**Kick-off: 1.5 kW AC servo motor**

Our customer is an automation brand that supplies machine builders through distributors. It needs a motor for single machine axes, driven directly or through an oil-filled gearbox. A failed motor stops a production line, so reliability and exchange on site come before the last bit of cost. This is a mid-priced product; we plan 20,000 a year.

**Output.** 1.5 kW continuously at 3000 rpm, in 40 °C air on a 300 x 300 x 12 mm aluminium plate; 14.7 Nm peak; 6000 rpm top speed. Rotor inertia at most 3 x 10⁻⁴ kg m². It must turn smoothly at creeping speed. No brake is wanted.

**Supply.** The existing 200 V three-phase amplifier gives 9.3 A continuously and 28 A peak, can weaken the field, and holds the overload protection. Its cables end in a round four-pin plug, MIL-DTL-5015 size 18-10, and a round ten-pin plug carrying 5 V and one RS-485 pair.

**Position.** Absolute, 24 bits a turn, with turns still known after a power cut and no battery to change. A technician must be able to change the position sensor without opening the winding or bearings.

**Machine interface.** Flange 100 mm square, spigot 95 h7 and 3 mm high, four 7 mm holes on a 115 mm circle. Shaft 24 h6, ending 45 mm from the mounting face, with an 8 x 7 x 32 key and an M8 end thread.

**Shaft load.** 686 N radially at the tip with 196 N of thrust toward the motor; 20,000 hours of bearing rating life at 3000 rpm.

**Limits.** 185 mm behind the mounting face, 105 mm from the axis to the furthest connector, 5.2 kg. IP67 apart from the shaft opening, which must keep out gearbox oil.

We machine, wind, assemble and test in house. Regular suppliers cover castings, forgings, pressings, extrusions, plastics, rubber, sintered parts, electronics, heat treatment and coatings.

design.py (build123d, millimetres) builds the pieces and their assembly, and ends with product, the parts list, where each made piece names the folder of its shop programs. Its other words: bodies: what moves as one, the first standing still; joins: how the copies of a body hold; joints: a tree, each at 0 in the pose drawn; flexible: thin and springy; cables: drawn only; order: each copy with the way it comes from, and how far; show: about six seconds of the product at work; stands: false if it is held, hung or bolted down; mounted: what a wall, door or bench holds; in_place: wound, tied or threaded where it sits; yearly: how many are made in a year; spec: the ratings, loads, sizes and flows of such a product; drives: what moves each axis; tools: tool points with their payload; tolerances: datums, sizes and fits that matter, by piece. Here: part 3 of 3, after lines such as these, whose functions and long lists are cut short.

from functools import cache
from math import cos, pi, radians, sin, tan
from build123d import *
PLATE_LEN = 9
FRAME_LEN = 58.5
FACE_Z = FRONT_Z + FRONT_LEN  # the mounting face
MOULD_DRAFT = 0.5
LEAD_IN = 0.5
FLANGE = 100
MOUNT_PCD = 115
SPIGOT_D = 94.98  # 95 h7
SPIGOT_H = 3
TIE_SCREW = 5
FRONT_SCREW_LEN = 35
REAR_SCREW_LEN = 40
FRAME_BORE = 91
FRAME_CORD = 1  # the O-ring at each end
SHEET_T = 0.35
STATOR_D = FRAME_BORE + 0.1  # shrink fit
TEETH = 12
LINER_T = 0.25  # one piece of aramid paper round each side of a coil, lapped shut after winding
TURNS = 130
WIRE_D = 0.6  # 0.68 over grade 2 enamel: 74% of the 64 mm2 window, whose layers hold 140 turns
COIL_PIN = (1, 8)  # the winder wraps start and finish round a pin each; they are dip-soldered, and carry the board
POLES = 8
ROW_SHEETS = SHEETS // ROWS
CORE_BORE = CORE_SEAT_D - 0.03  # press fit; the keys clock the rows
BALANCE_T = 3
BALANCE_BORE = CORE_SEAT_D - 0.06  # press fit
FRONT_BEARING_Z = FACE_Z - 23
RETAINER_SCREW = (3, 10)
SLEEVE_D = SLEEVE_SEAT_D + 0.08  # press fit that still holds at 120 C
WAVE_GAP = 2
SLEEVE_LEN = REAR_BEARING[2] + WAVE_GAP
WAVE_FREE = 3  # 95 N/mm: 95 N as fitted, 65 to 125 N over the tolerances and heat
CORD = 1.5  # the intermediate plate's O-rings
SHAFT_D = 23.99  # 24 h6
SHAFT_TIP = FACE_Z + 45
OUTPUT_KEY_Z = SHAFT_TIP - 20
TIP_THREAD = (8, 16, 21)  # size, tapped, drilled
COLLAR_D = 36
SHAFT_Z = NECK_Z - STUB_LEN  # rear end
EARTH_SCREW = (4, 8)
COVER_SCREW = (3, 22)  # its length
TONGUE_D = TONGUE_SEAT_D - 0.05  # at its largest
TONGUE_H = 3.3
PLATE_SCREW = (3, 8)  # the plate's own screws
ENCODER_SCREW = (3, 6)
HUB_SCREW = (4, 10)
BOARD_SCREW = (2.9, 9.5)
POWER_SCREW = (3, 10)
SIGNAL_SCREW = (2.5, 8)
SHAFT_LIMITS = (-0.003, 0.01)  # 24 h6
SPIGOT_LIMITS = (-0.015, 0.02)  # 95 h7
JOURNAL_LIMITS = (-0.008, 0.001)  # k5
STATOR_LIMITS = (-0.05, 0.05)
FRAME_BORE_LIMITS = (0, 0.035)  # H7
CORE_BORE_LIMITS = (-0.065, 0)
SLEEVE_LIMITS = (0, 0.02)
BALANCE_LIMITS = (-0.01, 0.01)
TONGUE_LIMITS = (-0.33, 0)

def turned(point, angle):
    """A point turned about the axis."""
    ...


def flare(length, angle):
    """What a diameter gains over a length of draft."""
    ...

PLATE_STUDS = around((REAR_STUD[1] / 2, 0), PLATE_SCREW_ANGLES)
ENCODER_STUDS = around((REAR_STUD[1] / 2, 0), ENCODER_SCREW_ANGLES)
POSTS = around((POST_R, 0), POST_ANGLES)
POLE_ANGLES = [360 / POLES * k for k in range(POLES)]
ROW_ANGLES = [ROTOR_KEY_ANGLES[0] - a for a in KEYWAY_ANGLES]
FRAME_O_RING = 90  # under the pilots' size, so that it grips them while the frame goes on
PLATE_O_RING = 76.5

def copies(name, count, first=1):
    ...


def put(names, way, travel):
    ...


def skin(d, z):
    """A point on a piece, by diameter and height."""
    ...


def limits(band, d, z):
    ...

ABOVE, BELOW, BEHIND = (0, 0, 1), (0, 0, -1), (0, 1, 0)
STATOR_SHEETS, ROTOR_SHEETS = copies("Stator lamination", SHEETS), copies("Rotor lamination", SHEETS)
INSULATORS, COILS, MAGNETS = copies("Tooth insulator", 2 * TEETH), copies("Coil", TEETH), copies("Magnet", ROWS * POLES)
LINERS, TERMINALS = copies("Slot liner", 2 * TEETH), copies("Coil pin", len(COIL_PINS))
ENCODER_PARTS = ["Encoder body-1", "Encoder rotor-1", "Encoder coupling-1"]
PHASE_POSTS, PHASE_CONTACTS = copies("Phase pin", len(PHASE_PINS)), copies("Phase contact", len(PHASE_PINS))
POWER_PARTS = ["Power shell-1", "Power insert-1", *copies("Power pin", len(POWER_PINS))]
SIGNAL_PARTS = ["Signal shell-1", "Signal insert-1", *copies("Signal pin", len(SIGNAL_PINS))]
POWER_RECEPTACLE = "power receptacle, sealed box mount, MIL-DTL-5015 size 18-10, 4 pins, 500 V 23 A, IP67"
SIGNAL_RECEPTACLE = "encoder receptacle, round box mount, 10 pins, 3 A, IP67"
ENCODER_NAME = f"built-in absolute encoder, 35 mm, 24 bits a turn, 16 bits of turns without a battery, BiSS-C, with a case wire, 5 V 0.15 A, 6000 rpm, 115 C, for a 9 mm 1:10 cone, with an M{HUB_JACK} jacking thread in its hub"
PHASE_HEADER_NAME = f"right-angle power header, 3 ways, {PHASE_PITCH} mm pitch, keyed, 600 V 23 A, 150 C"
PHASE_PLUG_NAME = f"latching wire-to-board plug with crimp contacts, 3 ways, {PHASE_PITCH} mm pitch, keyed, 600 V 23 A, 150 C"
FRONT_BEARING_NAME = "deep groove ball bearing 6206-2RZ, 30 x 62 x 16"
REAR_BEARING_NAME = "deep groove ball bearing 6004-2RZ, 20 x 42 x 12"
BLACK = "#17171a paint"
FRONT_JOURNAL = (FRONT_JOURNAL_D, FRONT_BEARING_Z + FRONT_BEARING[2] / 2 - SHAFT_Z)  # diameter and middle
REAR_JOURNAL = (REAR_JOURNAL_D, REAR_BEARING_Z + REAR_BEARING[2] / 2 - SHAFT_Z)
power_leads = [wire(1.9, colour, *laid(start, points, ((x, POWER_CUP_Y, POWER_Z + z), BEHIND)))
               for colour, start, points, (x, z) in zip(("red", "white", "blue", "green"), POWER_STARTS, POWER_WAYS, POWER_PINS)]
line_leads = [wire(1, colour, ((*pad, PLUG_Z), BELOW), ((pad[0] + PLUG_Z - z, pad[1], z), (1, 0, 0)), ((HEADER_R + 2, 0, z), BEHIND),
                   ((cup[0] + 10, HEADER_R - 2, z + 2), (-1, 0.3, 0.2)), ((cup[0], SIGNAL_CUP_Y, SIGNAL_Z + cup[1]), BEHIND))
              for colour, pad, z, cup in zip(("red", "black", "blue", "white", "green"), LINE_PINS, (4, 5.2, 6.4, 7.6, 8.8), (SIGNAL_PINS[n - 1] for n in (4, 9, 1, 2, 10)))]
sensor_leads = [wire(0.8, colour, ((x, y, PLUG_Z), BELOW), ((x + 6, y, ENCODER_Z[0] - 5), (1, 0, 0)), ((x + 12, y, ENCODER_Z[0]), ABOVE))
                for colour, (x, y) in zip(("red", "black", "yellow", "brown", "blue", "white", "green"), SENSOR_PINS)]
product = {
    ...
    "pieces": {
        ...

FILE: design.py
        "Frame": {"folder": "frame", "material": "aluminium 6063-T6", "finish": BLACK},
        "Rear bracket": {"folder": "rear_bracket", "material": "aluminium A380", "finish": BLACK},
        "Intermediate plate": {"folder": "intermediate_plate", "material": "PBT-GF30 V0", "finish": "#17171a plastic"},
        "Encoder cover": {"folder": "encoder_cover", "material": "aluminium A380", "finish": BLACK},
        "Shaft": {"folder": "shaft", "material": "steel C45", "finish": "steel"},
        "Stator lamination": {"folder": "stator_lamination", "material": "electrical steel M270-35A", "finish": "steel"},
        "Rotor lamination": {"folder": "rotor_lamination", "material": "electrical steel M270-35A", "finish": "steel"},

        "Tooth insulator": {"folder": "tooth_insulator", "material": "PPS-GF40", "finish": "#b9a47c plastic"},
        "Connection board": {"folder": "connection_board", "material": "FR4", "finish": "green plastic"},
        "Balance ring": {"folder": "balance_ring", "material": "aluminium 6061-T6", "finish": "aluminium"},
        "Bearing retainer": {"folder": "bearing_retainer", "material": "steel C45", "finish": "zinc steel"},
        "Bearing sleeve": {"folder": "bearing_sleeve", "material": "steel C45", "finish": "steel"},
        "Encoder board": {"folder": "encoder_board", "material": "FR4", "finish": "green plastic"},
        "Coil": {"bought": f"enamelled copper winding wire {WIRE_D} mm, grade 2, class H, {TURNS} turns", "material": "copper", "finish": "copper", "grams": 45},
        "Slot liner": {"bought": f"aramid slot insulation paper {LINER_T} mm, class H, cut and creased", "material": "aramid paper", "finish": "#e8dfc0 plastic", "grams": 0.5, "flexible": True},
        "Coil pin": {"bought": "bobbin terminal pin, barbed and tinned, {} x {}".format(*COIL_PIN), "material": "phosphor bronze", "finish": "tin", "grams": 0.05},
        "Potting": {"bought": "filled epoxy potting resin, class F, 1 W/m K", "material": "epoxy", "finish": "#6b4a22 plastic", "grams": 70},
        "Phase header": {"bought": PHASE_HEADER_NAME, "material": "PPS-GF40", "finish": "black plastic", "grams": 1.9},
        "Phase pin": {"bought": PHASE_HEADER_NAME, "material": "brass C260", "finish": "silver", "grams": 0.23},
        "Phase plug": {"bought": PHASE_PLUG_NAME, "material": "PEI", "finish": "white plastic", "grams": 1.5},
        "Phase contact": {"bought": PHASE_PLUG_NAME, "material": "phosphor bronze", "finish": "silver", "grams": 0.47},
        "Magnet": {"bought": "NdFeB magnet N48SH, loaf 14 x 5 x 16.25", "material": "NdFeB", "finish": "nickel", "grams": 7.9},
        "Magnet banding": {"bought": "glass-fibre banding tape, resin-bonded", "material": "glass fibre", "finish": "#c9c48e plastic", "grams": 3.4},
        "Output key": {"bought": "parallel key DIN 6885 A 8 x 7 x 32", "material": "steel C45", "finish": "steel", "grams": 13},
        "Rotor key": {"bought": "parallel key DIN 6885 A 4 x 4 x 45", "material": "steel C45", "finish": "steel", "grams": 5.5},
        "Front bearing inner": {"bought": FRONT_BEARING_NAME, "material": "bearing steel 100Cr6", "finish": "steel", "grams": 100},
        "Front bearing outer": {"bought": FRONT_BEARING_NAME, "material": "bearing steel 100Cr6", "finish": "steel", "grams": 100},
        "Rear bearing inner": {"bought": REAR_BEARING_NAME, "material": "bearing steel 100Cr6", "finish": "steel", "grams": 33},
        "Rear bearing outer": {"bought": REAR_BEARING_NAME, "material": "bearing steel 100Cr6", "finish": "steel", "grams": 36},
        "Circlip": {"bought": "circlip DIN 471 30 x 1.5", "material": "spring steel", "finish": "blackened steel", "grams": 3.3, "flexible": True},
        "Wave washer": {"bought": f"bearing preload wave spring for a 42 mm bore, {WAVE_FREE} mm free, 95 N at {WAVE_GAP} mm", "material": "spring steel", "finish": "blackened steel", "grams": 1.5, "flexible": True},
        "Oil seal": {"bought": "rotary shaft seal TC 30 x 42 x 6", "material": "rubber FKM", "finish": "black rubber", "grams": 7},
        "Frame O ring": {"bought": f"ORING {FRAME_O_RING}x{FRAME_CORD}", "material": "rubber FKM"},
        "Plate O ring": {"bought": f"ORING {PLATE_O_RING}x{CORD}", "material": "rubber NBR"},
        "Compression limiter": {"bought": "compression limiter for M3, split steel sleeve, 4.2 x 9", "material": "spring steel", "finish": "zinc steel", "grams": 0.33},
        "Encoder body": {"bought": ENCODER_NAME, "material": "aluminium 6061-T6", "finish": "aluminium", "grams": 45},
        "Encoder rotor": {"bought": ENCODER_NAME, "material": "stainless steel 304", "finish": "steel", "grams": 18},
        "Encoder coupling": {"bought": ENCODER_NAME, "material": "stainless spring steel 301", "finish": "steel", "grams": 1.6},
        "Sensor header": {"bought": "header JST B7B-PH-K, 7 ways, 2 A", "material": "PA6", "finish": "white plastic", "grams": 0.35},
        "Sensor plug": {"bought": "plug JST PHR-7, 7 ways, 2 A", "material": "PA6", "finish": "white plastic", "grams": 0.35},
        "Encoder header": {"bought": "header JST B5B-PH-K, 5 ways, 2 A", "material": "PA6", "finish": "white plastic", "grams": 0.3},
        "Encoder plug": {"bought": "plug JST PHR-5, 5 ways, 2 A", "material": "PA6", "finish": "white plastic", "grams": 0.3},
        "Power shell": {"bought": POWER_RECEPTACLE, "material": "aluminium A380", "finish": "#2c2e2a paint", "grams": 19},
        "Power insert": {"bought": POWER_RECEPTACLE, "material": "PBT-GF30 V0", "finish": "black plastic", "grams": 7},
        "Power pin": {"bought": POWER_RECEPTACLE, "material": "brass C360", "finish": "silver", "grams": 1.5},
        "Power gasket": {"bought": "flange gasket for shell size 18", "material": "rubber NBR", "finish": "black rubber", "grams": 0.8},
        "Signal shell": {"bought": SIGNAL_RECEPTACLE, "material": "zinc", "finish": "nickel", "grams": 15},
        "Signal insert": {"bought": SIGNAL_RECEPTACLE, "material": "PBT-GF30 V0", "finish": "black plastic", "grams": 1.2},
        "Signal pin": {"bought": SIGNAL_RECEPTACLE, "material": "brass C360", "finish": "gold", "grams": 0.14},
        "Signal gasket": {"bought": "flange gasket, 22 square", "material": "rubber NBR", "finish": "black rubber", "grams": 0.4},
        "Earth terminal": {"bought": "crimp ring terminal M4, 1.5 mm2", "material": "copper", "finish": "tin", "grams": 0.7},
        "Front screw": {"bought": f"ISO4762 M{TIE_SCREW}x{FRONT_SCREW_LEN}", "finish": "blackened steel"},
        "Rear screw": {"bought": f"ISO4762 M{TIE_SCREW}x{REAR_SCREW_LEN}", "finish": "blackened steel"},
        "Cover screw": {"bought": "ISO4762 M{}x{}".format(*COVER_SCREW), "finish": "blackened steel"},
        "Hub screw": {"bought": "ISO4762 M{}x{}".format(*HUB_SCREW)},
        "Plate screw": {"bought": "ISO4762 M{}x{}".format(*PLATE_SCREW)},
        "Encoder screw": {"bought": "ISO4762 M{}x{}".format(*ENCODER_SCREW)},
        "Earth screw": {"bought": "ISO4762 M{}x{}".format(*EARTH_SCREW)},
        "Power screw": {"bought": "ISO4762 M{}x{}".format(*POWER_SCREW), "finish": "blackened steel"},
        "Signal screw": {"bought": "ISO4762 M{}x{}".format(*SIGNAL_SCREW), "finish": "blackened steel"},
        "Retainer screw": {"bought": "ISO10642 M{}x{}".format(*RETAINER_SCREW)},
        "Board screw": {"bought": "TAPPING {}x{}".format(*BOARD_SCREW)},
        "Rear washer": {"bought": "conical spring washer M5 for cap screws, captive", "material": "spring steel", "finish": "blackened steel", "grams": 0.24},
        "Lock washer": {"bought": "conical spring washer M4 for cap screws, captive", "material": "spring steel", "finish": "blackened steel", "grams": 0.11},
        "Cover washer": {"bought": "conical spring washer M3 for cap screws, captive", "material": "spring steel", "finish": "blackened steel", "grams": 0.07},
    },
    "bodies": {
        "stator": ["Front bracket-1", "Frame-1", "Rear bracket-1"],
        "rotor": ["Shaft-1", "Output key-1", *copies("Rotor key", 2), *ROTOR_SHEETS, *MAGNETS, "Magnet banding-1", *copies("Balance ring", 2), "Front bearing inner-1", "Rear bearing inner-1",
                  "Circlip-1", "Encoder rotor-1", "Lock washer-1", "Hub screw-1"],
    },
    "joins": [
        # both cores are of sheet with a bonding varnish, and are baked and fitted as whole stacks
        *[[a, b, "glue"] for sheets in (STATOR_SHEETS, ROTOR_SHEETS) for a, b in zip(sheets, sheets[1:])],
        # the frame is shrunk on hot, over retaining compound
        *[[sheet, "Frame-1", "press"] for sheet in STATOR_SHEETS],
        *[[sheet, "Shaft-1", "press"] for sheet in ROTOR_SHEETS],
        *[[part, "Potting-1", "glue"] for part in (*INSULATORS, *COILS, "Connection board-1", "Phase header-1", STATOR_SHEETS[0], STATOR_SHEETS[-1])],
        *[[liner, COILS[k % TEETH], "glue"] for k, liner in enumerate(LINERS)],  # by the resin that soaks the coil
        *[[post, INSULATORS[TEETH + k % TEETH], "press"] for k, post in enumerate(TERMINALS)],
        *[[post, other, "solder"] for k, post in enumerate(TERMINALS[:-1]) for other in (COILS[k % TEETH], "Connection board-1")],
        *[[post, "Connection board-1", "solder"] for post in PHASE_POSTS],
        ["Phase plug-1", "Phase header-1", "snap"],
        *[[part, ROTOR_SHEETS[k // POLES * ROW_SHEETS + ROW_SHEETS // 2], "glue"] for k, part in enumerate(MAGNETS)],
        *[[part, "Magnet banding-1", "glue"] for part in MAGNETS],
        *[[part, "Shaft-1", "press"] for part in ("Balance ring-1", "Balance ring-2", "Front bearing inner-1", "Rear bearing inner-1", "Output key-1", "Rotor key-1", "Rotor key-2")],
        ["Circlip-1", "Shaft-1", "snap"],
        ["Bearing sleeve-1", "Rear bracket-1", "press"],
        ["Oil seal-1", "Front bracket-1", "press"],
        *[[part, "Intermediate plate-1", "press"] for part in copies("Compression limiter", 4)],
        *[[f"{name} header-1", "Encoder board-1", "solder"] for name in ("Encoder", "Sensor")],
        *[[f"{name} plug-1", f"{name} header-1", "press"] for name in ("Encoder", "Sensor")],  # held by its contacts and a friction lock
        # machine screws without a spring washer are set with thread-locking compound
    ],
    "joints": [{"name": "shaft", "type": "hinge", "on": "stator", "moves": "rotor", "at": [0, 0, FACE_Z], "axis": [0, 0, 1]}],
    # With the magnets at 100 C, and with skew and saturation: 0.59 N m/A up to the rated current, and 14.9 N m at 28 A (15.3 with 15 degrees of advance); 6000 rpm at most.
    # 0.27 ohm a phase: 4.9 N m at the shaft takes 8.5 A and 82 W of hot copper, and the winding rises 75 to 85 K of class F's 105.
    "drives": [{"joint": "shaft", "by": ["Coil-1", MAGNETS[POLES]], "rated": 4.9, "peak": 14.7, "speed": 36000, "brake": False}],
    "tools": [{"on": "Shaft-1", "at": [0, 0, SHAFT_TIP], "payload_kg": 20}],
    "cables": [*power_leads, *line_leads, *sensor_leads],
    # the spring washers come captive on their screws; here each goes on just before its screw
    "order": [
        {"group": "ring board", "steps": [{"put": ["Connection board-1"]}, put(["Phase header-1", *PHASE_POSTS], BELOW, 10)]},
        {"group": "wound stator", "steps": [
            {"put": STATOR_SHEETS[:1]},
            *[put(sheet, ABOVE, 10) for sheet in STATOR_SHEETS[1:]],
            put(LINERS[:TEETH], ABOVE, 60),
            put(LINERS[TEETH:], ABOVE, 60),
            put(INSULATORS[:TEETH], ABOVE, 10),
            put(INSULATORS[TEETH:], BELOW, 10),
            put(TERMINALS, BELOW, 10),
            {"put": COILS, "in_place": "wound"},
            put("@ring board", BELOW, 10),
            {"put": ["Potting-1"], "in_place": "poured"},
            put("Frame-1", BELOW, 75)]},
        {"group": "rotor core", "steps": [{"put": ROTOR_SHEETS[:1]}, *[put(sheet, ABOVE, 10) for sheet in ROTOR_SHEETS[1:]]]},
        {"group": "rotor", "steps": [
            {"put": ["Shaft-1"]},
            put("Balance ring-1", BELOW, 115),
            put("Rotor key-1", (0, -1, 0), 20),
            put("Rotor key-2", BEHIND, 20),
            put("@rotor core", BELOW, 110),
            put("Balance ring-2", BELOW, 60),
            *[put(part, (*turned((1, 0), ROW_ANGLES[k // POLES] + POLE_ANGLES[k % POLES]), 0), 15) for k, part in enumerate(MAGNETS)],
            {"put": ["Magnet banding-1"], "in_place": "wound"},
            # magnetised, then balanced in the two rings on its journals
            put("Bearing retainer-1", ABOVE, 80),
            put(["Front bearing inner-1", "Front bearing outer-1"], ABOVE, 75),
            put("Circlip-1", ABOVE, 60),
            put(["Rear bearing inner-1", "Rear bearing outer-1"], BELOW, 45)]},
        {"group": "rear end", "steps": [
            {"put": ["Rear bracket-1"]},
            put("Bearing sleeve-1", ABOVE, 35),
            put("Wave washer-1", ABOVE, 35),
            put("Frame O ring-2", ABOVE, 10)]},
        {"group": "plate", "steps": [
            {"put": ["Intermediate plate-1"]},
            put(copies("Compression limiter", 4), ABOVE, 15),
            put("Plate O ring-1", ABOVE, 10),
            put("Plate O ring-2", BELOW, 20)]},
        {"group": "board", "steps": [{"put": ["Encoder board-1"]}, put(["Encoder header-1", "Sensor header-1"], BELOW, 10)]},
        {"group": "cover", "steps": [
            {"put": ["Encoder cover-1"]},
            put("Signal gasket-1", BEHIND, 15),
            put(SIGNAL_PARTS, BEHIND, 25),
            put(copies("Signal screw", 4), BEHIND, 30)]},
        {"put": ["Front bracket-1"]},
        put("Frame O ring-1", BELOW, 10),
        put("@rotor", BELOW, 90),
        put(copies("Retainer screw", 4), BELOW, 120),
        # the shaft stands between centres, and a guided nest runs stator and rear end down it, so the magnets can't pull the rotor aside
        put("@wound stator", BELOW, 120),
        put(copies("Front screw", 4), ABOVE, 50),
        put("@rear end", BELOW, 60),
        put(copies("Rear washer", 4), BELOW, 25),
        put(copies("Rear screw", 4), BELOW, 60),
        # receptacle, leads, plug and ring terminal are made up on the bench; the receptacle hangs aside while the last two go in through the mouth
        put("Earth terminal-1", BEHIND, 25),
        put("Lock washer-2", BEHIND, 25),
        put("Earth screw-1", BEHIND, 35),
        put(["Phase plug-1", *PHASE_CONTACTS], BEHIND, 45),
        put("Power gasket-1", BEHIND, 15),
        put(POWER_PARTS, BEHIND, 30),
        put(copies("Power screw", 4), BEHIND, 35),
        put("@plate", BELOW, 25),
        put(copies("Plate screw", len(PLATE_STUDS)), BELOW, 25),
        put(ENCODER_PARTS, BELOW, 25),
        put("Lock washer-1", BELOW, 25),
        put("Hub screw-1", BELOW, 30),
        put(copies("Encoder screw", len(ENCODER_STUDS)), BELOW, 35),
        put("@board", BELOW, 20),
        put(copies("Board screw", len(POSTS)), BELOW, 25),
        put(["Sensor plug-1", "Encoder plug-1"], BELOW, 15),
        # the rotor is locked with direct current, and the commutation offset stored
        put("@cover", BELOW, 40),
        put(copies("Cover washer", 4), BELOW, 35),
        put(copies("Cover screw", 4), BELOW, 55),
        put("Oil seal-1", ABOVE, 55),
        put("Output key-1", BEHIND, 20),
    ],
    "show": [{"move": {"shaft": 90}, "seconds": 0.7}, {"move": {"shaft": 180}, "seconds": 0.7}, {"move": {"shaft": -180}, "seconds": 1.6}, {"move": {"shaft": 1080}, "seconds": 3, "steady": True}],
    "tolerances": {
        "Shaft": {"datums": [skin(*FRONT_JOURNAL), skin(COLLAR_D - 4 * LEAD_IN, FRONT_BEARING_Z - SHAFT_Z)],
                  "features": [limits(SHAFT_LIMITS, SHAFT_D, OUTPUT_KEY_Z - SHAFT_Z), limits(JOURNAL_LIMITS, *FRONT_JOURNAL), limits(JOURNAL_LIMITS, *REAR_JOURNAL)]},
        "Front bracket": {"features": [limits(SPIGOT_LIMITS, SPIGOT_D, SPIGOT_H / 2)]},
        "Frame": {"features": [limits(FRAME_BORE_LIMITS, FRAME_BORE, FRAME_LEN / 2)]},
        "Stator lamination": {"features": [limits(STATOR_LIMITS, STATOR_D, SHEET_T / 2)]},
        "Rotor lamination": {"features": [limits(CORE_BORE_LIMITS, CORE_BORE, SHEET_T / 2)]},
        "Bearing sleeve": {"features": [limits(SLEEVE_LIMITS, SLEEVE_D, SLEEVE_LEN / 2)]},
        "Balance ring": {"features": [limits(BALANCE_LIMITS, BALANCE_BORE, BALANCE_T / 2)]},
        "Intermediate plate": {"features": [limits(TONGUE_LIMITS, TONGUE_D - flare(TONGUE_H / 2, MOULD_DRAFT), z) for z in (-TONGUE_H / 2, PLATE_LEN + TONGUE_H / 2)]},
    },
    "stands": False,
    "mounted": ["Front bracket-1"],
    "spec": {
        "size": [FLANGE, None, SHAFT_TIP],
        "grams": 4600,
        "volts": 200,  # three phases from the amplifier, never from the mains
        "watts": 1500,
        "ip": 67,  # all but the shaft's opening
        "mates": [["Front bracket-1", f"PCD {MOUNT_PCD}"], ["Shaft-1", f"M{TIP_THREAD[0]}"]],
        "loads": [{"on": "Shaft-1", "newtons": 686, "way": [1, 0, 0], "at": [0, 0, SHAFT_TIP]}, {"on": "Shaft-1", "newtons": 196, "way": [0, 0, -1], "at": [0, 0, SHAFT_TIP]},
                  {"joint": "shaft", "newton_metres": 14.7}],
    },
}
